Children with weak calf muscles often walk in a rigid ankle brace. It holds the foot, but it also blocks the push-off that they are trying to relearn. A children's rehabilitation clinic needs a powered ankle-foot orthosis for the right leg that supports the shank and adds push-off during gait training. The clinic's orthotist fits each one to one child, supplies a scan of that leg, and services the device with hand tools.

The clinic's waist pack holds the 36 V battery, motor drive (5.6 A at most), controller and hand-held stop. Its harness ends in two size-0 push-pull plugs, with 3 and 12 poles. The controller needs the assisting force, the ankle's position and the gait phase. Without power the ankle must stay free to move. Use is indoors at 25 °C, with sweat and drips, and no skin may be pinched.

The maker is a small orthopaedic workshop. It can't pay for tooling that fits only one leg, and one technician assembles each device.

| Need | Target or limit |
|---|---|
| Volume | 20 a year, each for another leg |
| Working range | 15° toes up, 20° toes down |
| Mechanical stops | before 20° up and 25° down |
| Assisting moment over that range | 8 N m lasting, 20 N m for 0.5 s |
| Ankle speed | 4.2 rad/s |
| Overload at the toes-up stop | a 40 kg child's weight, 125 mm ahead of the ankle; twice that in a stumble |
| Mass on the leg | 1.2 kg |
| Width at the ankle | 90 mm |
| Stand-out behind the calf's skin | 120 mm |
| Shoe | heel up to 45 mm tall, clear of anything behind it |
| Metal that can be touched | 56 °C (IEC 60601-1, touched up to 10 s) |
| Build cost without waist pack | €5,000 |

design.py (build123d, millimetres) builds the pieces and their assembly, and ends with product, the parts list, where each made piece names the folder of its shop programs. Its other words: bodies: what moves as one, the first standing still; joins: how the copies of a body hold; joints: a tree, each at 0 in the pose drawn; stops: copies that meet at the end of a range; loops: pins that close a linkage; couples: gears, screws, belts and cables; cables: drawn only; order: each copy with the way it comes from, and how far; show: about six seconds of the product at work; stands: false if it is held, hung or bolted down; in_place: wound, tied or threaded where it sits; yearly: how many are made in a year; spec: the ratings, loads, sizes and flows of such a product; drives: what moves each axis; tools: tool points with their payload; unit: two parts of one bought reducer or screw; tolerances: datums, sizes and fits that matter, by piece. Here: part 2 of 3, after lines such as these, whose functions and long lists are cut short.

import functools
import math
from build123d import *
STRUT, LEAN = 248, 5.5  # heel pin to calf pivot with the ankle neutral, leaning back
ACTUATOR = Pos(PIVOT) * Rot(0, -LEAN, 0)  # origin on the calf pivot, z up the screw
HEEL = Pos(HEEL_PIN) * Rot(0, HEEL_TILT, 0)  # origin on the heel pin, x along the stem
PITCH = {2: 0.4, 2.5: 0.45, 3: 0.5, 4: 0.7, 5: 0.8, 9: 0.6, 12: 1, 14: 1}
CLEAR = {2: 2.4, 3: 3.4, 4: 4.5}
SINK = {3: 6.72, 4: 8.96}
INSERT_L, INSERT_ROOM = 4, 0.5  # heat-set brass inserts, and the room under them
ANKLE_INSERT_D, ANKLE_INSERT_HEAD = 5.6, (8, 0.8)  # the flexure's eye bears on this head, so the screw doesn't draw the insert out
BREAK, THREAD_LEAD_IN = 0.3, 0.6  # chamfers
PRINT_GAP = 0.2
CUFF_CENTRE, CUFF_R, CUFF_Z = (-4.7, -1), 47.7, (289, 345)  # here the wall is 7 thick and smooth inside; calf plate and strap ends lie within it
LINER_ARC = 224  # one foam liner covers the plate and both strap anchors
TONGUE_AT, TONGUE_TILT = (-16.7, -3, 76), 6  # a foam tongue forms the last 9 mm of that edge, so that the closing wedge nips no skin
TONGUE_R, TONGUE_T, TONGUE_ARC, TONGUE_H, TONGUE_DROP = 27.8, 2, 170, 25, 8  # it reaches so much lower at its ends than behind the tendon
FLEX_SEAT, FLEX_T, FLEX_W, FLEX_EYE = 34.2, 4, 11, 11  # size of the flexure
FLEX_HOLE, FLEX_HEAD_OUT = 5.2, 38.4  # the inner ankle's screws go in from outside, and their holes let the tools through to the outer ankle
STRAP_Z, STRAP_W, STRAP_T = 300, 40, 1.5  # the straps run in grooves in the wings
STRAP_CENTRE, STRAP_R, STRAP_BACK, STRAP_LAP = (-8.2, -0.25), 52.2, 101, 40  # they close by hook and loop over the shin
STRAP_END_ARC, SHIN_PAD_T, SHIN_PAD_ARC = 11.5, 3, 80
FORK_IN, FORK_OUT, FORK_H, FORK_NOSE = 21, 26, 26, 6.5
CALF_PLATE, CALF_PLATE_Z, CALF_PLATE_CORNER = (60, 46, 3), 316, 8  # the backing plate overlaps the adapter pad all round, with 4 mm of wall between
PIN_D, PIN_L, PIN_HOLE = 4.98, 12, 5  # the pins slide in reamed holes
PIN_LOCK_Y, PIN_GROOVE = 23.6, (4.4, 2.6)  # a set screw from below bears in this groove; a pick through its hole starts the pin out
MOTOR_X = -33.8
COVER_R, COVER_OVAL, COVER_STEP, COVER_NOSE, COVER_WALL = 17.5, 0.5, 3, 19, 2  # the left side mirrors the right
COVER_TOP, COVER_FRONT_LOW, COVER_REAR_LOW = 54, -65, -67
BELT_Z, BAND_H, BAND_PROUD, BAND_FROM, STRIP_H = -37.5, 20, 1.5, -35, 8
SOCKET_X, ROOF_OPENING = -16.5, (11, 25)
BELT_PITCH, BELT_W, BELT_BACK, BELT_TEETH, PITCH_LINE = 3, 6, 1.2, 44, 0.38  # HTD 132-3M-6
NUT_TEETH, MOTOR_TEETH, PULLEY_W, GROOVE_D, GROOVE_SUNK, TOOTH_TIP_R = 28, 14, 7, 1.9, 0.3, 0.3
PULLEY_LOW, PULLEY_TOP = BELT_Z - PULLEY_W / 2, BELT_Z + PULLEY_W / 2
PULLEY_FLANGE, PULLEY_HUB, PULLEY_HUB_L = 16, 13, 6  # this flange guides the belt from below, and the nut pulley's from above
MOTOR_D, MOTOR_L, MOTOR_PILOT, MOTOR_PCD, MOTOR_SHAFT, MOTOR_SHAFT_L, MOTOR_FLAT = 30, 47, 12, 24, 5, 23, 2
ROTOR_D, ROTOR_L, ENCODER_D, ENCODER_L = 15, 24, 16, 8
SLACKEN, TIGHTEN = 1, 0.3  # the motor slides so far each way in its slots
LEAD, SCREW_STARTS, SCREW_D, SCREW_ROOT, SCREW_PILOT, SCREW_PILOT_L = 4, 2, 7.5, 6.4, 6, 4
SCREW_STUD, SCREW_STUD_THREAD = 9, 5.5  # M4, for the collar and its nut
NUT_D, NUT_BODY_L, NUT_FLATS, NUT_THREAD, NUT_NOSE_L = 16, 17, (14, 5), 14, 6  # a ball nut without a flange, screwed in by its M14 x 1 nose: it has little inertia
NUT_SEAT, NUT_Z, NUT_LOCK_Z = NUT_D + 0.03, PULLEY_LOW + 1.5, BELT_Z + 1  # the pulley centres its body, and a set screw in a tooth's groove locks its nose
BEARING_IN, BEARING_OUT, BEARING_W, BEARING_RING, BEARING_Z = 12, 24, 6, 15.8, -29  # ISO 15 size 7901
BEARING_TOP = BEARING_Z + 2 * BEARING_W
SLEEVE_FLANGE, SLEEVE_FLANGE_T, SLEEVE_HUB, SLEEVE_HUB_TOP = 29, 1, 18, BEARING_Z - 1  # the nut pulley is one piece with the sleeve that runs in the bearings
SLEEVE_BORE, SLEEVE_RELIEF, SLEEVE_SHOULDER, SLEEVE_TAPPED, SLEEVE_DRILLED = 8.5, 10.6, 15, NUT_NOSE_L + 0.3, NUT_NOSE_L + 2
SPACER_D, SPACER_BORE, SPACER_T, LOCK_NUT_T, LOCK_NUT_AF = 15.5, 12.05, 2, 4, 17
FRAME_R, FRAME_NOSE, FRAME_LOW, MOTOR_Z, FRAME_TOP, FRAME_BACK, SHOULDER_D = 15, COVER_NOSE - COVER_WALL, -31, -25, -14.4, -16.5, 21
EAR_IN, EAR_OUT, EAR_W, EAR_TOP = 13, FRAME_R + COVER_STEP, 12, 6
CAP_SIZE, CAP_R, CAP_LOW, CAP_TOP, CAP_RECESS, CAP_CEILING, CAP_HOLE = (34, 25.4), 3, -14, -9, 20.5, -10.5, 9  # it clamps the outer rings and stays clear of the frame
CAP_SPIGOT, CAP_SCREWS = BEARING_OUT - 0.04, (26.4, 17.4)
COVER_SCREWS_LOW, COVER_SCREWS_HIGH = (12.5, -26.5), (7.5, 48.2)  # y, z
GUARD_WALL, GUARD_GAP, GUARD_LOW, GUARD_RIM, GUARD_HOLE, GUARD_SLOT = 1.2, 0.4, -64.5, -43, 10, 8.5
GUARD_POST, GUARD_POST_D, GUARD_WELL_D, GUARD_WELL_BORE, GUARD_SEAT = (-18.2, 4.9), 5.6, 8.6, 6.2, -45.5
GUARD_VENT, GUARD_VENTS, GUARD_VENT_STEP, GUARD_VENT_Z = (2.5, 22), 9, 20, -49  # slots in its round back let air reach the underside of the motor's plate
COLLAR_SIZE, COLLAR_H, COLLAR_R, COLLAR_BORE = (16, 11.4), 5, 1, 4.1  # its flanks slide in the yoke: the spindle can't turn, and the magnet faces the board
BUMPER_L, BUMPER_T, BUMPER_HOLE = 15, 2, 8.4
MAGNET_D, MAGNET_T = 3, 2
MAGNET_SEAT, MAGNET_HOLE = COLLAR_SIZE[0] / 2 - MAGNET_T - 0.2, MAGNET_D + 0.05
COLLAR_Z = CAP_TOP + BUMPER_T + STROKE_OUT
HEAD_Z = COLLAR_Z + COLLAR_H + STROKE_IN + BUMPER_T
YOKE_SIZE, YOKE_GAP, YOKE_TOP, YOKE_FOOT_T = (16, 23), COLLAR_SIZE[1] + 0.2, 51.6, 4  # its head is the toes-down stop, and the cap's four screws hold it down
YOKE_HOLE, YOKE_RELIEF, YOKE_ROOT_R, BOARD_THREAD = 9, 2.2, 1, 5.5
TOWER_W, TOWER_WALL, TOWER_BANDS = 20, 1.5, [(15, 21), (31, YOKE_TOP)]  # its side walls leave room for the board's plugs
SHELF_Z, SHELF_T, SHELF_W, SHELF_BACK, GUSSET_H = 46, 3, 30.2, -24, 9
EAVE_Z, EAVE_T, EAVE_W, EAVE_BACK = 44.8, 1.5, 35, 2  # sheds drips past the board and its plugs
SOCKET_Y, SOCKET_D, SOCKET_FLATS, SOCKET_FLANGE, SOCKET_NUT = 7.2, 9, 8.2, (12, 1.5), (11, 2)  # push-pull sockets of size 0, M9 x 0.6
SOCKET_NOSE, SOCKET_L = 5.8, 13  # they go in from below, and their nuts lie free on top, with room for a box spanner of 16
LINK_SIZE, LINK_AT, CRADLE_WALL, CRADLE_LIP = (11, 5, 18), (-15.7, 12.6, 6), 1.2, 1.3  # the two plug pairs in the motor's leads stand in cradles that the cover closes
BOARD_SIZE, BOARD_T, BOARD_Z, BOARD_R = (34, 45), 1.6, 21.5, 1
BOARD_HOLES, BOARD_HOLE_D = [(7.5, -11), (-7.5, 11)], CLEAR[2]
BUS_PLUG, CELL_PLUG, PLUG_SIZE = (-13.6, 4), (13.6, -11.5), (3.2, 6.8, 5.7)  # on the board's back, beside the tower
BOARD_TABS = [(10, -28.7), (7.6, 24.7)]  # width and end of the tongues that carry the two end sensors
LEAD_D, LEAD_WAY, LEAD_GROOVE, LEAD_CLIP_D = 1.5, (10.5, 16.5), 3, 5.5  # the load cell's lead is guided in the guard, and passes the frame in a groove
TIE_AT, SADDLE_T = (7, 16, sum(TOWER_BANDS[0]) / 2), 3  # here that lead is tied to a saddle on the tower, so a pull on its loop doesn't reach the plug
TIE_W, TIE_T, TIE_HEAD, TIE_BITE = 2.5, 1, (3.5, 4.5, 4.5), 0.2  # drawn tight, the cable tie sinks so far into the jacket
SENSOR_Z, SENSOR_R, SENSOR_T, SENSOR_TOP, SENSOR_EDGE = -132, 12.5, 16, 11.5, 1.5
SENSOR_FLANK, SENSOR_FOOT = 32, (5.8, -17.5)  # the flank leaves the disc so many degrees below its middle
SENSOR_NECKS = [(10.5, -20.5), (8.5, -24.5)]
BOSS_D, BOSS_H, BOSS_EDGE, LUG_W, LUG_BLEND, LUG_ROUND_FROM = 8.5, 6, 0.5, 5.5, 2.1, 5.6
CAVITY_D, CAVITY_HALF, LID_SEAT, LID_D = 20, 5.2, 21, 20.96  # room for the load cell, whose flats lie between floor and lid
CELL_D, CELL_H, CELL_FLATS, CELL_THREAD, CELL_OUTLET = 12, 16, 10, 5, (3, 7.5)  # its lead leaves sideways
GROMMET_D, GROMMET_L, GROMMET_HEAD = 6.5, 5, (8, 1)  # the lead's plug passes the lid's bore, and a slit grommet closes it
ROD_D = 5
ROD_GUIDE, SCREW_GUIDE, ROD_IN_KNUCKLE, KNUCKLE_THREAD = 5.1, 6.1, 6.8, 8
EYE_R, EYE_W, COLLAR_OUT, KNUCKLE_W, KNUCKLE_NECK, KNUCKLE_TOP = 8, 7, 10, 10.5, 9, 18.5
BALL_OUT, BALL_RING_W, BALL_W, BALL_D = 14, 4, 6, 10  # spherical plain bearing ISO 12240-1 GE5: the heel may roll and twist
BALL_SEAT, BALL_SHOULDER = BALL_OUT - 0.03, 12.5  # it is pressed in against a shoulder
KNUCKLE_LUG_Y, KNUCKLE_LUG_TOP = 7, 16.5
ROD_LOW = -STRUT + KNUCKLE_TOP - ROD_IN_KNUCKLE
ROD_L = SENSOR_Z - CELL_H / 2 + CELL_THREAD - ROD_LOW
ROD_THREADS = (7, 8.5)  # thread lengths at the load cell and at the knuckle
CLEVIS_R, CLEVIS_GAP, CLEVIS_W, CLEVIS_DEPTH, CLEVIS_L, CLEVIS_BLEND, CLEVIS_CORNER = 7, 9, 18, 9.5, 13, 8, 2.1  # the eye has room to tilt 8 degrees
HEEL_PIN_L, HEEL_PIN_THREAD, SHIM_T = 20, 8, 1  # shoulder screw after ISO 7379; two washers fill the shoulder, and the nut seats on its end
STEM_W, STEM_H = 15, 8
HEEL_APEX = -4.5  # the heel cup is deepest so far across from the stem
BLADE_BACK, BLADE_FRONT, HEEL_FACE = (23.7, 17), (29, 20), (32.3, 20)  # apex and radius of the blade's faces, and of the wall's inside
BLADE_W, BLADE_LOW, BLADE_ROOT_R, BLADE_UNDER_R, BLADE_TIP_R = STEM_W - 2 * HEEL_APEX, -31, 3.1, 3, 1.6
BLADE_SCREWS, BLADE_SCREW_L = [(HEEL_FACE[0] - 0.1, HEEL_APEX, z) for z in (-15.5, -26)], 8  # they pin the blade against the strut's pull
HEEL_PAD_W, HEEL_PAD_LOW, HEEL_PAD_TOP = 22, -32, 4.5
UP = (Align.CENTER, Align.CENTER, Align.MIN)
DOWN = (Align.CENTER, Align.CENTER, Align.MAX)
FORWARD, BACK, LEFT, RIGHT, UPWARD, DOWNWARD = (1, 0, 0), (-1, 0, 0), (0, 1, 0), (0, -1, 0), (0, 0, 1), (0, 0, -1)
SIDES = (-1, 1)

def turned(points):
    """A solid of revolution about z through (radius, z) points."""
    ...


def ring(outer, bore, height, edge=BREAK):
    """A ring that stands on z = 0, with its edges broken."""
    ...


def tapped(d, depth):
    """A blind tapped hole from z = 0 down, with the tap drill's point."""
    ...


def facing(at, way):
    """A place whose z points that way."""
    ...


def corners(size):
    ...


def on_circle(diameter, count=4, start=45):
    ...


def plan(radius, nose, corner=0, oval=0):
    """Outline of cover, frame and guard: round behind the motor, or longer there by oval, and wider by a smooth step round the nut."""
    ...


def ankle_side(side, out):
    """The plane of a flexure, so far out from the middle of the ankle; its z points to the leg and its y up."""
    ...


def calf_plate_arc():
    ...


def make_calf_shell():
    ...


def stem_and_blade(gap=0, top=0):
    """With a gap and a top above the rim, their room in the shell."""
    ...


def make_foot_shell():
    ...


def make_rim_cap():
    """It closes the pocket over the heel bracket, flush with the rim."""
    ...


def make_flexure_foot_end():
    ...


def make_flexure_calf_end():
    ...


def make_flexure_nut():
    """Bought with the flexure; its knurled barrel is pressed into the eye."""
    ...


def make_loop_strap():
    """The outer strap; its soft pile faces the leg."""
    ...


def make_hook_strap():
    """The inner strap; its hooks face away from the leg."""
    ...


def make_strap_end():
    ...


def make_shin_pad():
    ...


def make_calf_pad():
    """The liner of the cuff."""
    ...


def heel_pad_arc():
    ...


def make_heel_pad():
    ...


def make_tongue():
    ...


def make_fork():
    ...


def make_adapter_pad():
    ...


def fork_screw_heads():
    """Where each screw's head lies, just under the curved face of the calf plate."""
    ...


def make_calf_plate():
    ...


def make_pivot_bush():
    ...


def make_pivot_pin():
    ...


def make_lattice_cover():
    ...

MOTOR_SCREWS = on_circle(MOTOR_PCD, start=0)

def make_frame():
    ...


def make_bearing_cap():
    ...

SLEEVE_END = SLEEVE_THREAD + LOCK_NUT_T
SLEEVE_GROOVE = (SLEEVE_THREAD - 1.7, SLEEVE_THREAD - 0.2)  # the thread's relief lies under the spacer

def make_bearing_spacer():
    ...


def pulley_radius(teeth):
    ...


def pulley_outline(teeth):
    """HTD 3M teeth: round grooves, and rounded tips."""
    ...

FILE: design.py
def make_nut_pulley():
    """Teeth, flange and sleeve in one; the ball nut screws into its foot, and the lock nut onto the M12 x 1 thread at its top."""
    seat, core, flange_top, (low, high) = BEARING_IN / 2, (NUT_THREAD - PITCH[NUT_THREAD]) / 2, PULLEY_TOP + SLEEVE_FLANGE_T, SLEEVE_GROOVE
    with BuildPart() as part:
        with BuildSketch(Plane.XY.offset(PULLEY_LOW)):
            add(pulley_outline(NUT_TEETH))
        extrude(amount=PULLEY_W)
        add(turned([(0, PULLEY_TOP), (SLEEVE_FLANGE / 2, PULLEY_TOP), (SLEEVE_FLANGE / 2, flange_top), (SLEEVE_HUB / 2, flange_top), (SLEEVE_HUB / 2, SLEEVE_HUB_TOP),
                    (SLEEVE_SHOULDER / 2, SLEEVE_HUB_TOP), (SLEEVE_SHOULDER / 2, BEARING_Z), (seat, BEARING_Z), (seat, low), (SLEEVE_RELIEF / 2, low),
                    (SLEEVE_RELIEF / 2, high), (seat, high), (seat, SLEEVE_END - THREAD_LEAD_IN), (seat - THREAD_LEAD_IN, SLEEVE_END), (0, SLEEVE_END)]))
        add(turned([(0, PULLEY_LOW), (NUT_SEAT / 2 + BREAK, PULLEY_LOW), (NUT_SEAT / 2, PULLEY_LOW + BREAK), (NUT_SEAT / 2, NUT_Z), (NUT_THREAD / 2, NUT_Z),
                    (NUT_THREAD / 2, NUT_Z + SLEEVE_TAPPED), (core, NUT_Z + SLEEVE_TAPPED), (core, NUT_Z + SLEEVE_DRILLED), (SLEEVE_BORE / 2, NUT_Z + SLEEVE_DRILLED),
                    (SLEEVE_BORE / 2, SLEEVE_END), (0, SLEEVE_END)]), mode=Mode.SUBTRACT)
        with Locations(facing((0, 0, NUT_LOCK_Z), FORWARD)):
            Cylinder(1.25, SLEEVE_FLANGE, align=UP, mode=Mode.SUBTRACT)  # M2.5
    return part.part


def make_motor_pulley():
    """Bought; its teeth stand on z = 0 and its hub hangs below."""
    with BuildPart() as part:
        with BuildSketch():
            add(pulley_outline(MOTOR_TEETH))
        extrude(amount=PULLEY_W)
        Cylinder(PULLEY_FLANGE / 2, 1, align=DOWN)
        with Locations((0, 0, -1)):
            Cylinder(PULLEY_HUB / 2, PULLEY_HUB_L, align=DOWN)
        Hole(MOTOR_SHAFT / 2 + 0.01)
        with Locations(facing((0, 0, -1 - PULLEY_HUB_L / 2), (-1, 0, 0))):
            Cylinder(1.5, PULLEY_HUB, align=UP, mode=Mode.SUBTRACT)
    return part.part


def make_belt():
    large, small = pulley_radius(NUT_TEETH), pulley_radius(MOTOR_TEETH)
    turn = math.acos((large - small) / MOTOR_X)  # where the belt leaves the large pulley

    def loop(out):
        a, b = Vector(math.cos(turn), math.sin(turn)) * (large + out), Vector(math.cos(turn), math.sin(turn)) * (small + out) + Vector(MOTOR_X, 0)
        c, d = Vector(b.X, -b.Y), Vector(a.X, -a.Y)
        return Wire([Edge.make_three_point_arc(d, (large + out, 0), a), Edge.make_line(a, b), Edge.make_three_point_arc(b, (MOTOR_X - small - out, 0), c), Edge.make_line(c, d)])

    pitch_line = loop(PITCH_LINE)
    start = turn * (large + PITCH_LINE) / pitch_line.length
    with BuildPart() as part:
        with BuildSketch():
            add(Face(loop(BELT_BACK), [loop(0)]))
            for k in range(BELT_TEETH):
                at = (start + k / BELT_TEETH) % 1
                with Locations(pitch_line @ at + Vector(0, 0, 1).cross(pitch_line % at) * (PITCH_LINE + GROOVE_SUNK)):
                    Circle(GROOVE_D / 2 - 0.1)
        extrude(amount=BELT_W / 2, both=True)
    return part.part


def make_motor_stator():
    """Bought; its face lies on z = 0."""
    room, bore = ROTOR_D / 2 + 0.5, MOTOR_SHAFT / 2 + 0.02
    with BuildPart() as part:
        add(turned([(bore, -1.5), (MOTOR_PILOT / 2, -1.5), (MOTOR_PILOT / 2, 0), (MOTOR_D / 2 - 0.5, 0), (MOTOR_D / 2, 0.5), (MOTOR_D / 2, MOTOR_L - 0.5),
                    (MOTOR_D / 2 - 0.5, MOTOR_L), (bore, MOTOR_L), (bore, ROTOR_L + 6.1), (room, ROTOR_L + 6.1), (room, 5.9), (bore, 5.9)]))
        with Locations(*MOTOR_SCREWS):
            Cylinder(1.5, 5, align=UP, mode=Mode.SUBTRACT)
    return part.part


def make_motor_encoder():
    """Bought with the motor; it reads a magnet on the shaft's rear end."""
    with BuildPart() as part:
        Cylinder(ENCODER_D / 2, ENCODER_L, align=UP)
        chamfer(part.edges().group_by(Axis.Z)[-1], 0.5)
        Cylinder(MOTOR_SHAFT / 2 + 0.5, 3, align=UP, mode=Mode.SUBTRACT)
    return part.part


def make_motor_rotor():
    shaft = MOTOR_SHAFT / 2
    with BuildPart() as part:
        add(turned([(0, -MOTOR_SHAFT_L), (shaft - BREAK, -MOTOR_SHAFT_L), (shaft, BREAK - MOTOR_SHAFT_L), (shaft, 6), (ROTOR_D / 2, 6), (ROTOR_D / 2, ROTOR_L + 6),
                    (shaft, ROTOR_L + 6), (shaft, MOTOR_L + 2), (0, MOTOR_L + 2)]))
        with Locations((-MOTOR_FLAT, 0, -MOTOR_SHAFT_L)):
            Box(2, MOTOR_SHAFT, 12, align=(Align.MAX, Align.CENTER, Align.MIN), mode=Mode.SUBTRACT)
    return part.part


def make_ball_nut():
    """Bought; its threaded nose stands on z = 0, and its lower end has spanner flats."""
    bore, (across, high) = SCREW_D / 2 + 0.05, NUT_FLATS
    with BuildPart() as part:
        add(turned([(bore, -NUT_BODY_L), (NUT_D / 2, -NUT_BODY_L), (NUT_D / 2, 0), (NUT_THREAD / 2, 0), (NUT_THREAD / 2, NUT_NOSE_L), (bore, NUT_NOSE_L)]))
        with Locations(*[(0, side * (across + NUT_D) / 2, -NUT_BODY_L) for side in SIDES]):
            Box(NUT_D, NUT_D, high, align=UP, mode=Mode.SUBTRACT)
    return part.part


SCREW_FOOT = SENSOR_Z + CELL_H / 2  # where the spindle seats on the load cell


def make_spindle():
    """Bought with its ends machined; its upper shoulder lies on z = 0."""
    foot, crest, root, pitch = SCREW_FOOT - COLLAR_Z, SCREW_D / 2, SCREW_ROOT / 2, LEAD / SCREW_STARTS
    low = foot + SCREW_PILOT_L
    groove = [(crest, 0), (crest, 0.25 * pitch), (root, 0.53 * pitch), (root, 0.72 * pitch)]  # the ball track has straight flanks
    section = [(r, z + k * pitch) for k in range(SCREW_STARTS) for r, z in groove] + [(crest, LEAD)]
    lines = [Edge.make_helix(LEAD, LEAD, r, center=(0, 0, z)) for r, z in section]
    flanks = [Face.make_surface_from_curves(a, b) for a, b in zip(lines, lines[1:])]
    turns = math.ceil(-low / LEAD) + 3
    first, last = low - 2 * LEAD, low + (turns - 2) * LEAD
    ends = []
    for z in (first, last):  # each end is closed by a ramp to the axis, and cut off below
        ends += [Face.make_surface_from_curves(Edge.make_line((0, 0, z), (0, 0, z + LEAD)), Pos(0, 0, z) * lines[0]),
                 Face(Wire.make_polygon([(0, 0, z), *[(r, 0, z + h) for r, h in section], (0, 0, z + LEAD)]))]
    thread = Solid(Shell([*ends, *[Pos(0, 0, first + k * LEAD) * face for k in range(turns) for face in flanks]]))
    with BuildPart() as part:
        add(thread)
        Cylinder(SCREW_D, -low, align=DOWN, mode=Mode.INTERSECT)
        add(turned([(0, 0), (2, 0), (2, SCREW_STUD - BREAK), (2 - BREAK, SCREW_STUD), (0, SCREW_STUD)]))  # M4
        add(turned([(0, low), (SCREW_PILOT / 2, low), (SCREW_PILOT / 2, foot), (2.5, foot), (2.5, foot - CELL_THREAD), (0, foot - CELL_THREAD)]))
    return part.part


def make_bearing_inner():
    return ring(BEARING_RING, BEARING_IN, BEARING_W)


def make_bearing_outer():
    return ring(BEARING_OUT, BEARING_RING + 0.1, BEARING_W)


def make_belt_guard():
    radius, nose = COVER_R - COVER_WALL - GUARD_GAP, FRAME_NOSE - GUARD_GAP
    posts = [(GUARD_POST[0], side * GUARD_POST[1], GUARD_LOW) for side in (-1, 1)]
    with BuildPart() as part:
        with BuildSketch(Plane.XY.offset(GUARD_LOW)):
            add(plan(radius, nose, 2))
        extrude(amount=FRAME_LOW - GUARD_LOW)
        with BuildSketch(Plane.XY.offset(GUARD_LOW + 1.5)):
            add(plan(radius - GUARD_WALL, nose - GUARD_WALL, 1))
        extrude(amount=FRAME_LOW - GUARD_LOW, mode=Mode.SUBTRACT)
        with Locations((MOTOR_X + 8, 0, GUARD_RIM)):  # the cover's band takes over beside the belt
            Box(60, 60, 20, align=(Align.MIN, Align.CENTER, Align.MIN), mode=Mode.SUBTRACT)
        with Locations(*posts):
            Cylinder(GUARD_WELL_D / 2, GUARD_RIM - GUARD_LOW, align=UP)
            Cylinder(GUARD_POST_D / 2, FRAME_LOW - GUARD_LOW, align=UP)
            Cylinder(GUARD_WELL_BORE / 2, GUARD_SEAT - GUARD_LOW, align=UP, mode=Mode.SUBTRACT)
            Hole(CLEAR[3] / 2)
        Hole(GUARD_HOLE / 2)
        for k in range(GUARD_VENTS):
            turn = math.radians(GUARD_VENT_STEP * (k - (GUARD_VENTS - 1) / 2))
            with BuildSketch(Plane((MOTOR_X, 0, GUARD_VENT_Z), x_dir=UPWARD, z_dir=(-math.cos(turn), math.sin(turn), 0))):
                SlotOverall(*GUARD_VENT[::-1])
            extrude(amount=COVER_R, mode=Mode.SUBTRACT)
        with Locations(*[(MOTOR_X + x, y, FRAME_LOW) for x, y in MOTOR_SCREWS[1:]]):  # room for the motor's screws
            Cylinder(4, 3.5, align=DOWN, mode=Mode.SUBTRACT)
        with BuildSketch(Plane.XY.offset(GUARD_LOW)):  # the load cell's lead is pressed into this clip
            with Locations(LEAD_WAY):
                Circle(LEAD_CLIP_D / 2)
            add(plan(radius, nose, 2), mode=Mode.INTERSECT)
        extrude(amount=GUARD_RIM - GUARD_LOW)
        with BuildSketch(Plane.XY.offset(GUARD_LOW)):
            with Locations(LEAD_WAY):
                Circle(LEAD_D / 2 + 0.05)
                Rectangle(LEAD_D - 0.3, LEAD_CLIP_D, align=(Align.CENTER, Align.MIN))
        extrude(amount=GUARD_RIM - GUARD_LOW, mode=Mode.SUBTRACT)
        with Locations((0, 0, GUARD_LOW)):  # the spindle leaves by this slot when the guard is taken off for the belt
            Box(FRAME_NOSE, GUARD_SLOT, GUARD_RIM - GUARD_LOW, align=(Align.MIN, Align.CENTER, Align.MIN), mode=Mode.SUBTRACT)
    return part.part


def yoke_slot():
    """Seen along x; the reliefs leave the head flat for its bumper."""
    with BuildSketch() as sketch:
        with Locations((0, HEAD_Z)):
            Rectangle(YOKE_GAP, HEAD_Z - CAP_TOP, align=(Align.CENTER, Align.MAX))
        with Locations((0, HEAD_Z - YOKE_RELIEF)):
            SlotCenterToCenter(YOKE_GAP, 2 * YOKE_RELIEF)
    return sketch.sketch


def make_stop_yoke():
    with BuildPart() as part:
        with Locations((0, 0, CAP_TOP)):
            Box(*YOKE_SIZE, YOKE_TOP - CAP_TOP, align=UP)
            Box(CAP_SIZE[0], YOKE_SIZE[1], YOKE_FOOT_T, align=UP)
        fillet([e for e in part.edges().filter_by(Axis.Y) if abs(abs(e.center().X) - YOKE_SIZE[0] / 2) < 0.01 and e.center().Z < 0], YOKE_ROOT_R)
        with BuildSketch(Plane.YZ):
            add(yoke_slot())
        extrude(amount=CAP_SIZE[0], both=True, mode=Mode.SUBTRACT)
        with Locations(*corners(CAP_SCREWS)):
            Hole(CLEAR[3] / 2)
        with Locations((0, 0, YOKE_TOP)):
            Hole(YOKE_HOLE / 2, YOKE_TOP - HEAD_Z)
        with Locations(*[facing((YOKE_SIZE[0] / 2, y, BOARD_Z + z), FORWARD) for y, z in BOARD_HOLES]):
            add(tapped(2, BOARD_THREAD), mode=Mode.SUBTRACT)
    return part.part


def socket_outline(gap=0):
    with BuildSketch() as sketch:
        Circle(SOCKET_D / 2 + gap)
        Rectangle(SOCKET_FLATS + 2 * gap, 2 * SOCKET_D, mode=Mode.INTERSECT)
    return sketch.sketch


def make_sensor_tower():
    """It slides over the yoke, where the board's two screws hold it, and carries the sockets, the motor's plugs and the top of the cover."""
    half, low, inside = TOWER_W / 2, CAP_TOP + YOKE_FOOT_T + YOKE_ROOT_R + PRINT_GAP, YOKE_SIZE[1] + 2 * PRINT_GAP
    link = [size + 2 * PRINT_GAP for size in LINK_SIZE]
    with BuildPart() as part:
        with Locations((0, 0, low)):
            Box(TOWER_W, YOKE_SIZE[1], YOKE_TOP - low, align=UP)
        for start, end in TOWER_BANDS:
            with Locations((0, 0, start)):
                Box(TOWER_W, inside + 2 * TOWER_WALL, end - start, align=UP)
        band, (start, end), outward = inside / 2 + TOWER_WALL, TOWER_BANDS[0], (Align.MAX, Align.MIN, Align.CENTER)
        with Locations((TIE_AT[0] - LEAD_D / 2, band, TIE_AT[2])):  # the saddle for the load cell's lead, and its eye for the tie
            Box(SADDLE_T, TIE_AT[1] + LEAD_D / 2 - band, end - start, align=outward)
            Box(SADDLE_T, TIE_AT[1] - LEAD_D / 2 - band, TIE_W + 2 * PRINT_GAP, align=outward, mode=Mode.SUBTRACT)
        with BuildSketch(Plane.XY.offset(SHELF_Z)):
            with Locations((SHELF_BACK, 0)):
                RectangleRounded(-SHELF_BACK - half + 2, SHELF_W, 1.5, align=(Align.MIN, Align.CENTER))
            with Locations((SOCKET_X, -SOCKET_Y), (SOCKET_X, SOCKET_Y)):
                add(socket_outline(PRINT_GAP), mode=Mode.SUBTRACT)
        extrude(amount=SHELF_T)
        with Locations((-half, 0, SHELF_Z)):  # the gussets' root
            Box(TOWER_WALL, SHELF_W, GUSSET_H, align=(Align.MIN, Align.CENTER, Align.MAX))
        with Locations((TOWER_WALL + 1 - half, 0, SHELF_Z + SHELF_T)):  # nothing stands beside the sockets' nuts
            Box(TOWER_W, 2 * SHELF_W, TOWER_W, align=(Align.MAX, Align.CENTER, Align.MIN), mode=Mode.SUBTRACT)
        for side in SIDES:
            with BuildSketch(Plane.XZ.offset(side * (SHELF_W - TOWER_WALL) / 2)):
                Polygon((SHELF_BACK + 2, SHELF_Z), (-half, SHELF_Z - GUSSET_H), (0.5 - half, SHELF_Z - GUSSET_H), (0.5 - half, SHELF_Z), align=None)
            extrude(amount=TOWER_WALL / 2, both=True)
            with Locations((LINK_AT[0], side * LINK_AT[1], LINK_AT[2] + LINK_SIZE[2] / 2)):
                with Locations((0.2, -side * (CRADLE_WALL + PRINT_GAP) / 2, 0)):
                    Box(link[0] + 2 * CRADLE_WALL - 0.4, link[1] + CRADLE_WALL - PRINT_GAP, link[2] + 2 * CRADLE_WALL)
                Box(*link, mode=Mode.SUBTRACT)
                with Locations((0, side * CRADLE_LIP, 0)):  # the leads leave at both ends
                    Box(link[0] - 2, link[1], 2 * link[2], mode=Mode.SUBTRACT)
        with Locations((MOTOR_X + SLACKEN, 0, MOTOR_Z)):
            Cylinder(MOTOR_D / 2 + PRINT_GAP, MOTOR_L + 0.5, align=UP, mode=Mode.SUBTRACT)
        with Locations((EAVE_BACK, 0, EAVE_Z)):
            Box(FRAME_NOSE - PRINT_GAP - EAVE_BACK, EAVE_W, EAVE_T, align=(Align.MIN, Align.CENTER, Align.MIN))
        with Locations(*[facing((FRAME_NOSE, side * COVER_SCREWS_HIGH[0], COVER_SCREWS_HIGH[1]), FORWARD) for side in SIDES]):
            Box(2 * (YOKE_TOP - COVER_SCREWS_HIGH[1]), 2 * (YOKE_TOP - COVER_SCREWS_HIGH[1]), FRAME_NOSE - half + 1, align=DOWN)
            Cylinder(2, 7, align=DOWN, mode=Mode.SUBTRACT)
        niche = 2 * (COVER_SCREWS_HIGH[0] + COVER_SCREWS_HIGH[1] - YOKE_TOP)
        with Locations((half, 0, BOARD_Z + BOARD_TABS[1][1] + 0.5)):  # between the bosses the eave steps up over the board's upper tongue
            Box(FRAME_NOSE - PRINT_GAP - half, niche, EAVE_T, align=(Align.MIN, Align.CENTER, Align.MIN))
            Box(FRAME_NOSE, niche, 2 * EAVE_T, align=(Align.MIN, Align.CENTER, Align.MAX), mode=Mode.SUBTRACT)
        with Locations((-PRINT_GAP, 0, CAP_TOP)):
            Box(YOKE_SIZE[0] + 2 * PRINT_GAP, inside, COVER_TOP - CAP_TOP, align=UP, mode=Mode.SUBTRACT)
        with Locations((0, 0, CAP_TOP)):  # the collar runs clear of the front wall
            Box(YOKE_SIZE[0] + 1.2, YOKE_GAP, COVER_TOP - CAP_TOP, align=UP, mode=Mode.SUBTRACT)
        with Locations(*[facing((half, y, BOARD_Z + z), FORWARD) for y, z in BOARD_HOLES]):
            Cylinder(BOARD_HOLE_D / 2, half, align=DOWN, mode=Mode.SUBTRACT)
    return part.part


def make_bumper():
    with BuildPart() as part:
        with BuildSketch():
            RectangleRounded(BUMPER_L, COLLAR_SIZE[1], COLLAR_R)
            Circle(BUMPER_HOLE / 2, mode=Mode.SUBTRACT)
        extrude(amount=BUMPER_T)
    return part.part


def make_stop_collar():
    """It is turned square to the sensor housing, then clamped to the spindle's shoulder by its nut and locked by a set screw."""
    with BuildPart() as part:
        with BuildSketch():
            RectangleRounded(*COLLAR_SIZE, COLLAR_R)
        extrude(amount=COLLAR_H)
        chamfer(part.edges().group_by(Axis.Z)[-1], BREAK)
        Hole(COLLAR_BORE / 2)
        with Locations(facing((MAGNET_SEAT, 0, COLLAR_H / 2), FORWARD)):
            Cylinder(MAGNET_HOLE / 2, COLLAR_SIZE[0], align=UP, mode=Mode.SUBTRACT)
        with Locations(facing((0, 0, COLLAR_H / 2), BACK)):
            Cylinder(1.25, COLLAR_SIZE[0], align=UP, mode=Mode.SUBTRACT)  # M2.5
    return part.part


def make_sensor_board():
    with BuildPart() as part:
        with BuildSketch() as sketch:
            Rectangle(*BOARD_SIZE)
            for width, end in BOARD_TABS:
                with Locations((0, end / 2)):
                    Rectangle(width, abs(end))
            fillet(sketch.vertices(), BOARD_R)
            with Locations(*BOARD_HOLES):
                Circle(BOARD_HOLE_D / 2, mode=Mode.SUBTRACT)
        extrude(amount=BOARD_T)
    return part.part


def make_board_plug():
    """PicoBlade header with its keyed plug in it."""
    with BuildPart() as part:
        Box(*PLUG_SIZE[:2], PLUG_SIZE[2] - 1.2, align=DOWN)
        Box(PLUG_SIZE[0] - 0.8, PLUG_SIZE[1] - 1, PLUG_SIZE[2], align=DOWN)
    return part.part


def make_socket(poles, pin, circle):
    """Bought; its flange hangs below z = 0, its threaded nose stands above, and its back is potted."""
    with BuildPart() as part:
        with BuildSketch(Plane.XY.offset(-SOCKET_L)):
            add(socket_outline())
        extrude(amount=SOCKET_L + SOCKET_NOSE)
        Cylinder(SOCKET_FLANGE[0] / 2, SOCKET_FLANGE[1], align=DOWN)
        with BuildSketch(Plane.XY.offset(SOCKET_NOSE)):  # the keyed mouth
            Circle(3.5)
            Rectangle(3.8, 1, align=(Align.MIN, Align.CENTER))
        extrude(amount=-7, mode=Mode.SUBTRACT)
        with Locations(*[(x, y, SOCKET_NOSE - 7) for x, y in on_circle(circle, poles)]):
            Cylinder(pin / 2, 3, align=DOWN, mode=Mode.SUBTRACT)
    return part.part

def make_link_plug():
    """A keyed plug in its wire-mounted socket."""
    with BuildPart() as part:
        Box(*LINK_SIZE, align=UP)
        chamfer(part.edges().filter_by(Axis.Z).group_by(Axis.X)[0], 1)
    return part.part


def make_lead_tie():
    """Bought; drawn shut round the saddle and the lead, which runs along z, with its tail cut off."""
    back, nose = -LEAD_D / 2 - SADDLE_T, LEAD_D / 2 - TIE_BITE
    with BuildPart() as part:
        with BuildSketch():
            with Locations(((back + nose) / 2, 0)):
                SlotOverall(nose - back + 2 * TIE_T, LEAD_D + 2 * TIE_T)
                SlotOverall(nose - back, LEAD_D, mode=Mode.SUBTRACT)
            with Locations((back, 0)):
                Rectangle(SADDLE_T, LEAD_D, align=(Align.MIN, Align.CENTER), mode=Mode.SUBTRACT)
        extrude(amount=TIE_W / 2, both=True)
        with Locations((back, LEAD_D / 2 + TIE_T, 0)):
            Box(*TIE_HEAD, align=(Align.MAX, Align.MAX, Align.CENTER))
    return part.part


# ---- Strut
def sensor_outline():
    flank = Vector(math.cos(math.radians(SENSOR_FLANK)), -math.sin(math.radians(SENSOR_FLANK)))
    with BuildSketch() as sketch:
        with BuildLine():
            disc = ThreePointArc((-flank.X * SENSOR_R, flank.Y * SENSOR_R), (0, SENSOR_R), flank * SENSOR_R)
            right = TangentArc(disc @ 1, SENSOR_FOOT, tangent=disc % 1)
            mirror(right, about=Plane.YZ)
            Line(SENSOR_FOOT, (-SENSOR_FOOT[0], SENSOR_FOOT[1]))
        make_face()
    return sketch.sketch


def keyhole(diameter, reach):
    """A round neck with a lug toward -y for its set screw."""
    with BuildSketch() as sketch:
        Circle(diameter / 2)
        Rectangle(LUG_W, reach, align=(Align.CENTER, Align.MAX))
        fillet([v for v in sketch.vertices() if abs(abs(v.X) - LUG_W / 2) < 0.01 and v.Y > 0.1 - reach], LUG_BLEND)
    return sketch.sketch


def lug_corners(z, way, start):
    """What is taken off a lug's end to round it about its set screw at z; way is 1 for its top."""
    with BuildPart() as part:
        with BuildSketch(Plane.XZ.offset(start)):
            with Locations((0, z + way * LUG_W / 2)):
                Rectangle(2 * LUG_W, LUG_W)
            with Locations((0, z)):
                Circle(LUG_W / 2 + 0.01, mode=Mode.SUBTRACT)
        extrude(amount=LUG_W)
    return part.part


SENSOR_SCREW_Z = SENSOR_NECKS[-1][1] + LUG_W / 2 + 0.05
KNUCKLE_SCREW_Z = KNUCKLE_LUG_TOP - LUG_W / 2 - 0.05


def make_sensor_housing():
    with BuildPart() as part:
        with BuildSketch(Plane.XZ):
            add(sensor_outline())
        extrude(amount=SENSOR_T / 2, both=True)
        fillet(part.edges().filter_by(GeomType.CIRCLE), SENSOR_EDGE)
        split(bisect_by=Plane.XY.offset(SENSOR_TOP), keep=Keep.BOTTOM)
        for diameter, end in SENSOR_NECKS:
            with BuildSketch(Plane.XY.offset(end)):
                add(keyhole(diameter, SENSOR_T / 2))
            extrude(amount=SENSOR_FOOT[1] - end)
        add(lug_corners(SENSOR_SCREW_Z, -1, LUG_ROUND_FROM), mode=Mode.SUBTRACT)
        with BuildSketch(Plane.XZ.offset(SENSOR_T / 2)):
            Circle(BOSS_D / 2)
        extrude(amount=BOSS_H)
        chamfer(part.edges().group_by(Axis.Y)[0], BOSS_EDGE)
        with Locations(facing((0, -CAVITY_HALF, 0), (0, 1, 0))):
            Cylinder(CAVITY_D / 2, SENSOR_T, align=UP, mode=Mode.SUBTRACT)
        with Locations(facing((0, CAVITY_HALF, 0), (0, 1, 0))):
            Cylinder(LID_SEAT / 2, SENSOR_T, align=UP, mode=Mode.SUBTRACT)
        Cylinder(SCREW_GUIDE / 2, SENSOR_R, align=UP, mode=Mode.SUBTRACT)
        Cylinder(ROD_GUIDE / 2, 30, align=DOWN, mode=Mode.SUBTRACT)
        with Locations(facing((0, 0, SENSOR_SCREW_Z), (0, -1, 0))):
            Cylinder(1.25, SENSOR_T, align=UP, mode=Mode.SUBTRACT)  # M2.5
    return part.part


def sensor_lid_profile():
    """The far side's boss and lid, through which the lead leaves"""
    low, bore = CAVITY_HALF - SENSOR_T / 2, GROMMET_D / 2
    return [(bore, low), (LID_D / 2 - BREAK, low), (LID_D / 2, low + BREAK), (LID_D / 2, 0), (BOSS_D / 2, 0), (BOSS_D / 2, BOSS_H - BREAK),
            (BOSS_D / 2 - BREAK, BOSS_H), (bore, BOSS_H)]


def make_sensor_lid():
    return turned(sensor_lid_profile())


def make_grommet():
    bore, (head, high) = LEAD_D / 2, GROMMET_HEAD
    return turned([(bore, -GROMMET_L), (GROMMET_D / 2, -GROMMET_L), (GROMMET_D / 2, 0), (head / 2, 0), (head / 2 - high / 2, high), (bore, high)])


def make_load_cell():
    """Bought; tapped M5 at both ends, with spanner flats and a side outlet."""
    with BuildPart() as part:
        Cylinder(CELL_D / 2, CELL_H)
        chamfer(part.edges().filter_by(GeomType.CIRCLE), 0.5)
        Box(CELL_D + 1, CELL_FLATS, CELL_H, mode=Mode.INTERSECT)
        with Locations(facing((0, 0, 0), LEFT)):
            Cylinder(CELL_OUTLET[0] / 2, CELL_OUTLET[1], align=UP)
        with Locations((0, 0, CELL_H / 2), facing((0, 0, -CELL_H / 2), (0, 0, -1))):
            Cylinder(2.5, CELL_THREAD + 0.7, align=DOWN, mode=Mode.SUBTRACT)
    return part.part


def make_push_rod():
    with BuildPart() as part:
        Cylinder(ROD_D / 2, ROD_L, align=UP)
        chamfer(part.edges().filter_by(GeomType.CIRCLE), THREAD_LEAD_IN)
    return part.part


def knuckle_outline():
    with BuildSketch() as sketch:
        Circle(EYE_R)
        Rectangle(KNUCKLE_W, KNUCKLE_TOP, align=(Align.CENTER, Align.MIN))
        fillet([v for v in sketch.vertices() if 1 < v.Y < EYE_R], 3.2)
    return sketch.sketch


def make_knuckle():
    with BuildPart() as part:
        with BuildSketch(Plane.XZ):
            add(knuckle_outline())
        extrude(amount=EYE_W / 2, both=True)
        split(bisect_by=Plane.XY.offset(KNUCKLE_NECK), keep=Keep.BOTTOM)
        with BuildSketch(Plane.XY.offset(KNUCKLE_NECK)):
            add(keyhole(COLLAR_OUT, KNUCKLE_LUG_Y))
        extrude(amount=KNUCKLE_LUG_TOP - KNUCKLE_NECK)
        with Locations((0, 0, KNUCKLE_LUG_TOP)):
            Cylinder(COLLAR_OUT / 2, KNUCKLE_TOP - KNUCKLE_LUG_TOP, rotation=(0, 0, -90), align=UP)
        add(lug_corners(KNUCKLE_SCREW_Z, 1, LUG_ROUND_FROM), mode=Mode.SUBTRACT)
        with Locations((0, 0, KNUCKLE_TOP)):
            add(tapped(5, KNUCKLE_THREAD), mode=Mode.SUBTRACT)
        with Locations(facing((0, 0, KNUCKLE_SCREW_Z), (0, -1, 0))):
            Cylinder(1.25, KNUCKLE_W, align=UP, mode=Mode.SUBTRACT)  # M2.5
        with Locations(facing((0, 0, 0), RIGHT)):  # the bearing's seat, with its shoulder on the far side
            add(turned([(0, -EYE_W / 2), (BALL_SHOULDER / 2, -EYE_W / 2), (BALL_SHOULDER / 2, -BALL_RING_W / 2), (BALL_SEAT / 2, -BALL_RING_W / 2),
                        (BALL_SEAT / 2, EYE_W / 2 - BREAK), (BALL_SEAT / 2 + BREAK, EYE_W / 2), (0, EYE_W / 2)]), mode=Mode.SUBTRACT)
    return part.part


def make_heel_ball():
    with BuildPart() as part:
        Sphere(BALL_D / 2)
        Box(BALL_D + 1, BALL_D + 1, BALL_W, mode=Mode.INTERSECT)
        Hole(PIN_HOLE / 2)
    return part.part


def make_heel_race():
    with BuildPart() as part:
        Cylinder(BALL_OUT / 2, BALL_RING_W)
        chamfer(part.edges().filter_by(GeomType.CIRCLE), BREAK)
        Sphere(BALL_D / 2 + 0.02, mode=Mode.SUBTRACT)
    return part.part


def bracket_outline():
    fall = math.atan2(STEM_H, CLEVIS_R) + math.acos(CLEVIS_R / math.hypot(CLEVIS_R, STEM_H))  # where the underside leaves the ear
    with BuildSketch() as sketch:
        with BuildLine():
            ear = CenterArc((0, 0), CLEVIS_R, 0, 360 - math.degrees(fall))
            Polyline(ear @ 1, (CLEVIS_R, -STEM_H), (BLADE_BACK[0], -STEM_H), (BLADE_BACK[0], 0), ear @ 0)
        make_face()
        fillet([v for v in sketch.vertices() if abs(v.Y) < 0.01 and 1 < v.X < CLEVIS_L], CLEVIS_BLEND)
    return sketch.sketch


def make_heel_bracket():
    with BuildPart() as part:
        with BuildSketch(Plane.XZ):
            add(bracket_outline())
            Circle(PIN_HOLE / 2, mode=Mode.SUBTRACT)
        extrude(amount=CLEVIS_W / 2, both=True)
        with BuildSketch():
            with Locations((CLEVIS_DEPTH - CLEVIS_R * 2, 0)):
                RectangleRounded(4 * CLEVIS_R, CLEVIS_GAP, CLEVIS_CORNER)
            with Locations((CLEVIS_L, STEM_W / 2)):
                Rectangle(BLADE_W, CLEVIS_W, align=Align.MIN)
            with Locations((CLEVIS_L, -STEM_W / 2)):
                Rectangle(BLADE_W, CLEVIS_W, align=(Align.MIN, Align.MAX))
        extrude(amount=2 * CLEVIS_R, both=True, mode=Mode.SUBTRACT)
        add(stem_and_blade())
        with Locations(*[facing(place, FORWARD) for place in BLADE_SCREWS]):
            Cylinder(2, BLADE_SCREW_L + 1, align=DOWN, mode=Mode.SUBTRACT)  # M4
    return part.part


# ---- Standard parts
def screw(head, d, length, key, deep):
    """A screw with the head's (radius, z) outline and a hexagon socket."""
    with BuildPart() as part:
        add(turned([(0, -length), (d / 2 - BREAK, -length), (d / 2, BREAK - length), *head, (0, head[-1][1])]))
        with BuildSketch(Plane.XY.offset(head[-1][1])):
            RegularPolygon(key / 2, 6, major_radius=False)
        extrude(amount=-deep, mode=Mode.SUBTRACT)
    return part.part


def make_cap_screw(d, length):
    head = {2: 1.9, 3: 2.75}[d]
    return screw([(d / 2, 0), (head, 0), (head, 0.9 * d), (0.9 * head, d)], d, length, d / 2 + 1, 0.55 * d)


def make_button_screw(length):
    return screw([(1.5, 0), (2.85, 0), (2.85, 0.25), (2.6, 0.66), (2, 1.25), (1.3, 1.65)], 3, length, 2, 1.1)


def make_sunk_screw(d, length):
    return screw([(d / 2, (d - SINK[d]) / 2), (SINK[d] / 2, 0)], d, length, d / 2 + 0.5, 0.44 * d)


def make_set_screw(d, length):
    return screw([(d / 2, 0)], d, length, d / 2, 1.5)


def make_heel_pin():
    """Shoulder screw with an M4 end."""
    return screw([(2, -HEEL_PIN_L), (PIN_D / 2, -HEEL_PIN_L), (PIN_D / 2, 0), (4.5, 0), (4.5, 3.7), (4.2, 4)], 4, HEEL_PIN_L + HEEL_PIN_THREAD, 2.5, 2)


def make_insert(d):
    with BuildPart() as part:
        Cylinder(d / 2 + 0.5, INSERT_L, align=DOWN)
        Hole(d / 2)
    return part.part


def make_headed_insert():
    with BuildPart() as part:
        Cylinder(ANKLE_INSERT_D / 2, INSERT_L, align=DOWN)
        Cylinder(ANKLE_INSERT_HEAD[0] / 2, ANKLE_INSERT_HEAD[1], align=DOWN)
        Hole(2)  # M4
    return part.part


def make_nut(d, flats, height, collar=0):
    with BuildPart() as part:
        with BuildSketch():
            RegularPolygon(flats / 2, 6, major_radius=False)
        extrude(amount=height)
        if collar:
            add(turned([(0, height), (flats / 2 - 0.2, height), (flats / 2 - 0.7, height + collar), (0, height + collar)]))
        Hole(d / 2)
    return part.part


def make_magnet():
    with BuildPart() as part:
        Cylinder(MAGNET_D / 2, MAGNET_T, align=UP)
    return part.part


# ---- Places
CALF_MOUNT = Pos(*CUFF_CENTRE, CALF_PLATE_Z - CALF_PLATE[1] / 2) * Rot(0, 0, 180 - calf_plate_arc() / 2)
STRAP = Pos(*STRAP_CENTRE, STRAP_Z)
TONGUE = Pos(TONGUE_AT) * Rot(0, TONGUE_TILT, 0) * Rot(0, 0, 180 - TONGUE_ARC / 2)
BOARD = ACTUATOR * Pos(TOWER_W / 2, 0, BOARD_Z) * Plane.YZ.location
MOTOR = ACTUATOR * Pos(MOTOR_X, 0, MOTOR_Z)
SENSOR = ACTUATOR * Pos(0, 0, SENSOR_Z)
KNUCKLE = ACTUATOR * Pos(0, 0, -STRUT)
COLLAR = ACTUATOR * Pos(0, 0, COLLAR_Z)
SOCKETS = [ACTUATOR * Pos(SOCKET_X, side * SOCKET_Y, SHELF_Z) for side in SIDES]
RIGHT_EYES, LEFT_EYES = ([ankle_side(side, FLEX_SEAT).location * Pos(0, end * FLEX_EYE) for end in SIDES] for side in SIDES)  # the foot's, then the calf's

if __name__ == "__main__":
    foot_end, calf_end = make_flexure_foot_end(), make_flexure_calf_end()
    bumper, pivot_bush, pivot_pin, board_plug = make_bumper(), make_pivot_bush(), make_pivot_pin(), make_board_plug()
    bearing_inner, bearing_outer, link_plug, strap_end = make_bearing_inner(), make_bearing_outer(), make_link_plug(), make_strap_end()
    insert_m4, insert_m3, flexure_nut = make_headed_insert(), make_insert(3), make_flexure_nut()
    shell_screw, fork_screw, blade_screw = make_sunk_screw(4, 8), make_sunk_screw(3, 18), make_sunk_screw(4, BLADE_SCREW_L)
    cover_screw, cap_screw, set_screw = make_button_screw(8), make_button_screw(16), make_set_screw(2.5, 4)
    motor_screw, guard_screw, board_screw = make_cap_screw(3, 10), make_cap_screw(3, 20), make_cap_screw(2, 8)
    shim, socket_nut = ring(10, 5.3, SHIM_T, 0), make_nut(SOCKET_D, *SOCKET_NUT)
    assembly = Compound(children=[
        Location() * make_foot_shell(),  # Foot shell-1
        Location() * make_calf_shell(),  # Calf shell-1
        TONGUE * make_tongue(),  # Tongue-1
        *[ankle_side(side, FLEX_SEAT).location * foot_end for side in SIDES],  # Flexure foot end
        *[ankle_side(side, FLEX_SEAT).location * calf_end for side in SIDES],  # Flexure calf end
        *[eye * insert_m4 for eye in RIGHT_EYES],  # Shell insert
        *[eye * Pos(0, 0, FLEX_T) * flexure_nut for eye in LEFT_EYES],  # Flexure nut
        *[eye * Pos(0, 0, FLEX_T) * shell_screw for eye in RIGHT_EYES],  # Shell screw
        *[eye * facing((0, 0, FLEX_SEAT - FLEX_HEAD_OUT), DOWNWARD) * shell_screw for eye in LEFT_EYES],  # Shell screw
        STRAP * Rot(0, 0, -STRAP_BACK) * make_loop_strap(),  # Loop strap-1
        STRAP * Rot(0, 0, -STRAP_LAP) * make_hook_strap(),  # Hook strap-1
        STRAP * Rot(0, 0, -STRAP_BACK) * strap_end,  # Strap end-1
        STRAP * Rot(0, 0, STRAP_BACK - STRAP_END_ARC / 2) * Pos(-STRAP_T, 0, 0) * Rot(0, 0, -STRAP_END_ARC / 2) * strap_end,  # Strap end-2
        STRAP * Rot(0, 0, -SHIN_PAD_ARC / 2) * make_shin_pad(),  # Shin pad-1
        HEEL * make_heel_bracket(),  # Heel bracket-1
        *[HEEL * facing(place, FORWARD) * blade_screw for place in BLADE_SCREWS],  # Blade screw
        HEEL * make_rim_cap(),  # Rim cap-1
        HEEL * Pos(sum(HEEL_FACE), HEEL_APEX, HEEL_PAD_LOW) * Rot(0, 0, 180 - heel_pad_arc() / 2) * make_heel_pad(),  # Heel pad-1
        HEEL * facing((0, CLEVIS_W / 2, 0), LEFT) * make_heel_pin(),  # Heel pin-1
        *[HEEL * facing((0, -CLEVIS_W / 2 - k * SHIM_T, 0), RIGHT) * shim for k in (0, 1)],  # Heel shim
        HEEL * facing((0, CLEVIS_W / 2 - HEEL_PIN_L, 0), RIGHT) * ring(9, 4.3, 0.8, 0),  # Heel washer-1
        HEEL * facing((0, CLEVIS_W / 2 - HEEL_PIN_L - 0.8, 0), RIGHT) * make_nut(4, 7, 3.2, 1.8),  # Heel nut-1
        ACTUATOR * make_adapter_pad(),  # Adapter pad-1
        ACTUATOR * make_fork(),  # Fork-1
        CALF_MOUNT * make_calf_plate(),  # Calf plate-1
        *[head * fork_screw for head in fork_screw_heads()],  # Fork screw
        Pos(*CUFF_CENTRE, CUFF_Z[0]) * Rot(0, 0, 180 - LINER_ARC / 2) * make_calf_pad(),  # Calf pad-1
        *[ACTUATOR * facing((0, side * FORK_OUT, 0), (0, -side, 0)) * pivot_pin for side in SIDES],  # Pivot pin
        *[ACTUATOR * facing((0, side * EAR_OUT, 0), (0, side, 0)) * pivot_bush for side in SIDES],  # Pivot bush
        ACTUATOR * make_frame(),  # Frame-1
        *[ACTUATOR * Pos(0, 0, BEARING_Z + k * BEARING_W) * bearing_outer for k in (0, 1)],  # Bearing outer ring
        *[ACTUATOR * Pos(0, 0, BEARING_Z + k * BEARING_W) * bearing_inner for k in (0, 1)],  # Bearing inner ring
        ACTUATOR * Pos(0, 0, BEARING_TOP) * make_bearing_spacer(),  # Bearing spacer-1
        ACTUATOR * Pos(0, 0, BEARING_TOP + SPACER_T) * make_nut(12, LOCK_NUT_AF, LOCK_NUT_T),  # Lock nut-1
        ACTUATOR * make_bearing_cap(),  # Bearing cap-1
        *[ACTUATOR * Pos(*at, CAP_TOP + YOKE_FOOT_T) * cap_screw for at in corners(CAP_SCREWS)],  # Cap screw
        ACTUATOR * make_nut_pulley(),  # Nut pulley-1
        ACTUATOR * Pos(0, 0, NUT_Z) * make_ball_nut(),  # Ball nut-1
        COLLAR * make_spindle(),  # Ball screw spindle-1
        MOTOR * make_motor_stator(),  # Motor stator-1
        MOTOR * Pos(0, 0, MOTOR_L) * make_motor_encoder(),  # Motor encoder-1
        MOTOR * make_motor_rotor(),  # Motor rotor-1
        *[MOTOR * facing((*at, FRAME_LOW - MOTOR_Z), DOWNWARD) * motor_screw for at in MOTOR_SCREWS],  # Motor screw
        ACTUATOR * Pos(MOTOR_X, 0, PULLEY_LOW) * make_motor_pulley(),  # Motor pulley-1
        ACTUATOR * facing((MOTOR_X - MOTOR_FLAT - 4, 0, PULLEY_LOW - 1 - PULLEY_HUB_L / 2), BACK) * make_set_screw(3, 4),  # Pulley set screw-1
        ACTUATOR * Pos(0, 0, BELT_Z) * make_belt(),  # Toothed belt-1
        ACTUATOR * make_belt_guard(),  # Belt guard-1
        *[ACTUATOR * facing((GUARD_POST[0], side * GUARD_POST[1], GUARD_SEAT), DOWNWARD) * guard_screw for side in SIDES],  # Guard screw
        *[ACTUATOR * Pos(0, 0, z) * bumper for z in (CAP_TOP, HEAD_Z - BUMPER_T)],  # Bumper
        COLLAR * make_stop_collar(),  # Stop collar-1
        COLLAR * facing((MAGNET_SEAT, 0, COLLAR_H / 2), FORWARD) * make_magnet(),  # Magnet-1
        COLLAR * facing((-6, 0, COLLAR_H / 2), BACK) * set_screw,  # Set screw-1
        COLLAR * Pos(0, 0, COLLAR_H) * make_nut(4, 7, 3.2),  # Collar nut-1
        ACTUATOR * make_stop_yoke(),  # Stop yoke-1
        ACTUATOR * make_sensor_tower(),  # Sensor tower-1
        *[ACTUATOR * facing((FRAME_NOSE, side * COVER_SCREWS_HIGH[0], COVER_SCREWS_HIGH[1]), FORWARD) * insert_m3 for side in SIDES],  # Tower insert
        BOARD * make_sensor_board(),  # Sensor board-1
        BOARD * Pos(BUS_PLUG) * board_plug,  # Bus plug-1
        BOARD * Pos(CELL_PLUG) * board_plug,  # Load cell plug-1
        *[BOARD * Pos(*at, BOARD_T) * board_screw for at in BOARD_HOLES],  # Board screw
        ACTUATOR * Pos(TIE_AT) * make_lead_tie(),  # Lead tie-1
        SOCKETS[0] * make_socket(12, 0.5, 4.6),  # Signal socket-1
        SOCKETS[1] * make_socket(3, 0.9, 2.6),  # Power socket-1
        *[place * Pos(0, 0, SHELF_T) * socket_nut for place in SOCKETS],  # Socket nut
        ACTUATOR * Pos(LINK_AT) * link_plug,  # Motor plug-1
        ACTUATOR * Pos(LINK_AT) * Pos(0, -2 * LINK_AT[1], 0) * link_plug,  # Encoder plug-1
        ACTUATOR * make_lattice_cover(),  # Lattice cover-1
        *[ACTUATOR * facing((COVER_NOSE, side * y, z), FORWARD) * cover_screw for y, z in (COVER_SCREWS_LOW, COVER_SCREWS_HIGH) for side in SIDES],  # Cover screw
        SENSOR * make_sensor_housing(),  # Sensor housing-1
        SENSOR * make_load_cell(),  # Load cell-1
        SENSOR * facing((0, SENSOR_T / 2, 0), LEFT) * make_sensor_lid(),  # Sensor lid-1
        SENSOR * facing((0, SENSOR_T / 2 + BOSS_H, 0), LEFT) * make_grommet(),  # Lead grommet-1
        SENSOR * facing((0, -ROD_D / 2 - 4, SENSOR_SCREW_Z), RIGHT) * set_screw,  # Set screw-2
        ACTUATOR * Pos(0, 0, ROD_LOW) * make_push_rod(),  # Push rod-1
        KNUCKLE * make_knuckle(),  # Knuckle-1
        KNUCKLE * facing((0, -ROD_D / 2 - 4, KNUCKLE_SCREW_Z), RIGHT) * set_screw,  # Set screw-3
        KNUCKLE * facing((0, 0, 0), LEFT) * make_heel_race(),  # Heel bearing race-1
        KNUCKLE * facing((0, 0, 0), LEFT) * make_heel_ball(),  # Heel bearing ball-1
        ACTUATOR * facing((0, -PIN_LOCK_Y, -PIN_GROOVE[0] / 2 - 4), DOWNWARD) * set_screw,  # Set screw-4
        ACTUATOR * facing((0, PIN_LOCK_Y, -PIN_GROOVE[0] / 2 - 4), DOWNWARD) * set_screw,  # Set screw-5
        ACTUATOR * facing((NUT_THREAD / 2 + 4, 0, NUT_LOCK_Z), FORWARD) * set_screw,  # Set screw-6
    ])


# ---- Product
def at(*point, place=ACTUATOR):
    return tuple((place * Pos(*point)).position)


def way(*direction, place=ACTUATOR):
    return tuple((place * Pos(*direction)).position - place.position)


def copies(name, last, first=1):
    return [f"{name}-{k}" for k in range(first, last + 1)]


def made(name, material, finish, **more):
    return {name: {"folder": name.lower().replace(" ", "_"), "material": material, "finish": finish, **more}}


def thread(male, d, start, end):
    return {"male": male, "d": d, "pitch": PITCH[d], "from": start, "to": end}


def put(names, direction, travel, place=ACTUATOR):
    return {"put": [names] if isinstance(names, str) else names, "from": way(*direction, place=place), "travel": travel}


def run(d, finish, *points):
    return {"d": d, "finish": finish, "through": [[body, at(*point), way(*direction)] for body, point, direction in points]}


WORLD = Location()
BLUE, WHITE, BLACK = "#1246b4 plastic", "#f0f0f0 plastic", "#343735 plastic"
GREY, DARK, GREY_STEEL, DARK_STEEL = "#70776f matt hard anodised", "#4b504c matt hard anodised", "#70776f matt steel", "#4b504c matt steel"
ALLOY, SHEET_ALLOY, BRASS, STAINLESS, PIN_STEEL = "aluminium 7075-T6", "aluminium 5052-H32", "brass C360", "stainless steel 303", "stainless steel 420"
MOTOR_UNIT = ("brushless motor 30 x 47, iron core, eight poles, 36 V 70 W, 70 mN m, 30 mN m/A, 0.75 Ohm, rotor 10 g cm2, "
              "with Hall sensors, thermistor and encoder 2000 counts")
FLEXURE_UNIT = "ankle flexure joint, polyurethane with a fibre core, child size"
SCREW_UNIT = "ball screw 8 x 4, two starts, with screw-in nut M14x1 and wipers"
BEARING_UNIT = "angular contact ball bearing 7901 12 x 24 x 6, shielded, matched back to back"
HEEL_BEARING_UNIT = "spherical plain bearing GE5C 5 x 14 x 6, PTFE lined"
MOTOR_TOP, SOCKET_LOW = MOTOR_Z + MOTOR_L, SHELF_Z - SOCKET_L
LINK_X, LINK_Y, LINK_LOW, LINK_TOP = *LINK_AT, LINK_AT[2] + LINK_SIZE[2]


def to_link(d, finish, side, pole, y):
    """A lead from a socket down between motor and tower, and up into its plug pair."""
    down, x = LINK_X + pole / 2, LINK_X + pole
    return run(d, finish, ("actuator", (SOCKET_X + pole / 2, side * y, SOCKET_LOW), DOWNWARD), ("actuator", (down, side * (LINK_Y - 9), LINK_TOP - 4), DOWNWARD),
               ("actuator", (down, side * (LINK_Y - 9), LINK_LOW - 1), DOWNWARD), ("actuator", ((down + x) / 2, side * (LINK_Y - 4.5), LINK_LOW - 5.5), (0, side, 0)),
               ("actuator", (x, side * LINK_Y, LINK_LOW), UPWARD))


def to_motor(finish, pole, end):
    """A phase lead that arches from its plug pair to the motor's rear face."""
    start = Vector(LINK_X + pole, LINK_Y, LINK_TOP)
    span = Vector(*end, LINK_TOP) - start
    return run(1.3, finish, ("actuator", tuple(start), UPWARD), ("actuator", tuple(start + span / 2 + Vector(0, 0, span.length / 2 + 1)), tuple(span.normalized())),
               ("actuator", (*end, MOTOR_TOP), DOWNWARD))


product = {
    "name": "Powered ankle-foot orthosis (wearable ankle exoskeleton robot)",
    "yearly": 20,
    "pieces": {
        **made("Foot shell", "PA12", BLUE), **made("Calf shell", "PA12", BLUE), **made("Adapter pad", "PA12", WHITE), **made("Lattice cover", "PA12", WHITE),
        **made("Belt guard", "PA12", BLACK), **made("Sensor tower", "PA12", BLACK), **made("Rim cap", "PA12", BLUE),
        **made("Hook strap", "fabric", "#1246b4 fabric"), **made("Loop strap", "fabric", "#1246b4 fabric"),
        **made("Strap end", "leather", "#1246b4 leather"), **made("Shin pad", "foam", "#1246b4 foam"), **made("Tongue", "foam", "#1246b4 foam"),
        **made("Calf pad", "foam", "#1246b4 foam"), **made("Heel pad", "foam", "#1246b4 foam"), **made("Bumper", "rubber NBR", "black rubber"),
        **made("Fork", ALLOY, GREY), **made("Calf plate", SHEET_ALLOY, GREY), **made("Heel bracket", ALLOY, GREY),
        **made("Frame", ALLOY, DARK), **made("Bearing cap", ALLOY, DARK), **made("Nut pulley", ALLOY, DARK), **made("Stop yoke", ALLOY, DARK),
        **made("Stop collar", BRASS, "brass"), **made("Pivot pin", PIN_STEEL, GREY_STEEL),
        **made("Sensor housing", ALLOY, GREY), **made("Sensor lid", ALLOY, GREY),
        **made("Knuckle", ALLOY, GREY, threads=[thread(False, 5, [0, 0, KNUCKLE_TOP], [0, 0, KNUCKLE_TOP - KNUCKLE_THREAD])]),
        **made("Push rod", STAINLESS, GREY_STEEL, threads=[thread(True, 5, [0, 0, 0], [0, 0, ROD_THREADS[1]]), thread(True, 5, [0, 0, ROD_L], [0, 0, ROD_L - ROD_THREADS[0]])]),
        **made("Bearing spacer", STAINLESS, "stainless steel"),
        **made("Pivot bush", "acetal (POM)", BLACK),
        **made("Sensor board", "FR4", "black plastic"),
        "Flexure foot end": {"bought": FLEXURE_UNIT, "material": "TPU", "finish": "black rubber", "grams": 1.5},
        "Flexure calf end": {"bought": FLEXURE_UNIT, "material": "TPU", "finish": "black rubber", "grams": 1.5},
        "Flexure nut": {"bought": "countersunk knurled sleeve nut M4", "material": "stainless steel", "finish": "stainless steel", "grams": 0.5,
                        "threads": [thread(False, 4, [0, 0, 0], [0, 0, PRINT_GAP - FLEX_T])]},
        "Motor stator": {"bought": MOTOR_UNIT, "material": "steel", "finish": DARK_STEEL, "grams": 140,
                         "threads": [thread(False, 3, [x, y, 0], [x, y, 5]) for x, y in MOTOR_SCREWS]},
        "Motor encoder": {"bought": MOTOR_UNIT, "material": "PBT-GF30", "finish": BLACK, "grams": 5},
        "Motor rotor": {"bought": MOTOR_UNIT, "material": "steel", "finish": "steel", "grams": 40},
        "Motor pulley": {"bought": "timing pulley HTD 3M, 14 teeth, one flange, bore 5", "material": "aluminium", "finish": DARK, "grams": 4,
                         "threads": [thread(False, 3, [-PULLEY_HUB / 2, 0, -1 - PULLEY_HUB_L / 2], [-MOTOR_SHAFT / 2, 0, -1 - PULLEY_HUB_L / 2])]},
        "Toothed belt": {"bought": "toothed belt HTD 132-3M-6, 3 mm pitch", "material": "rubber", "finish": "black rubber", "grams": 2},
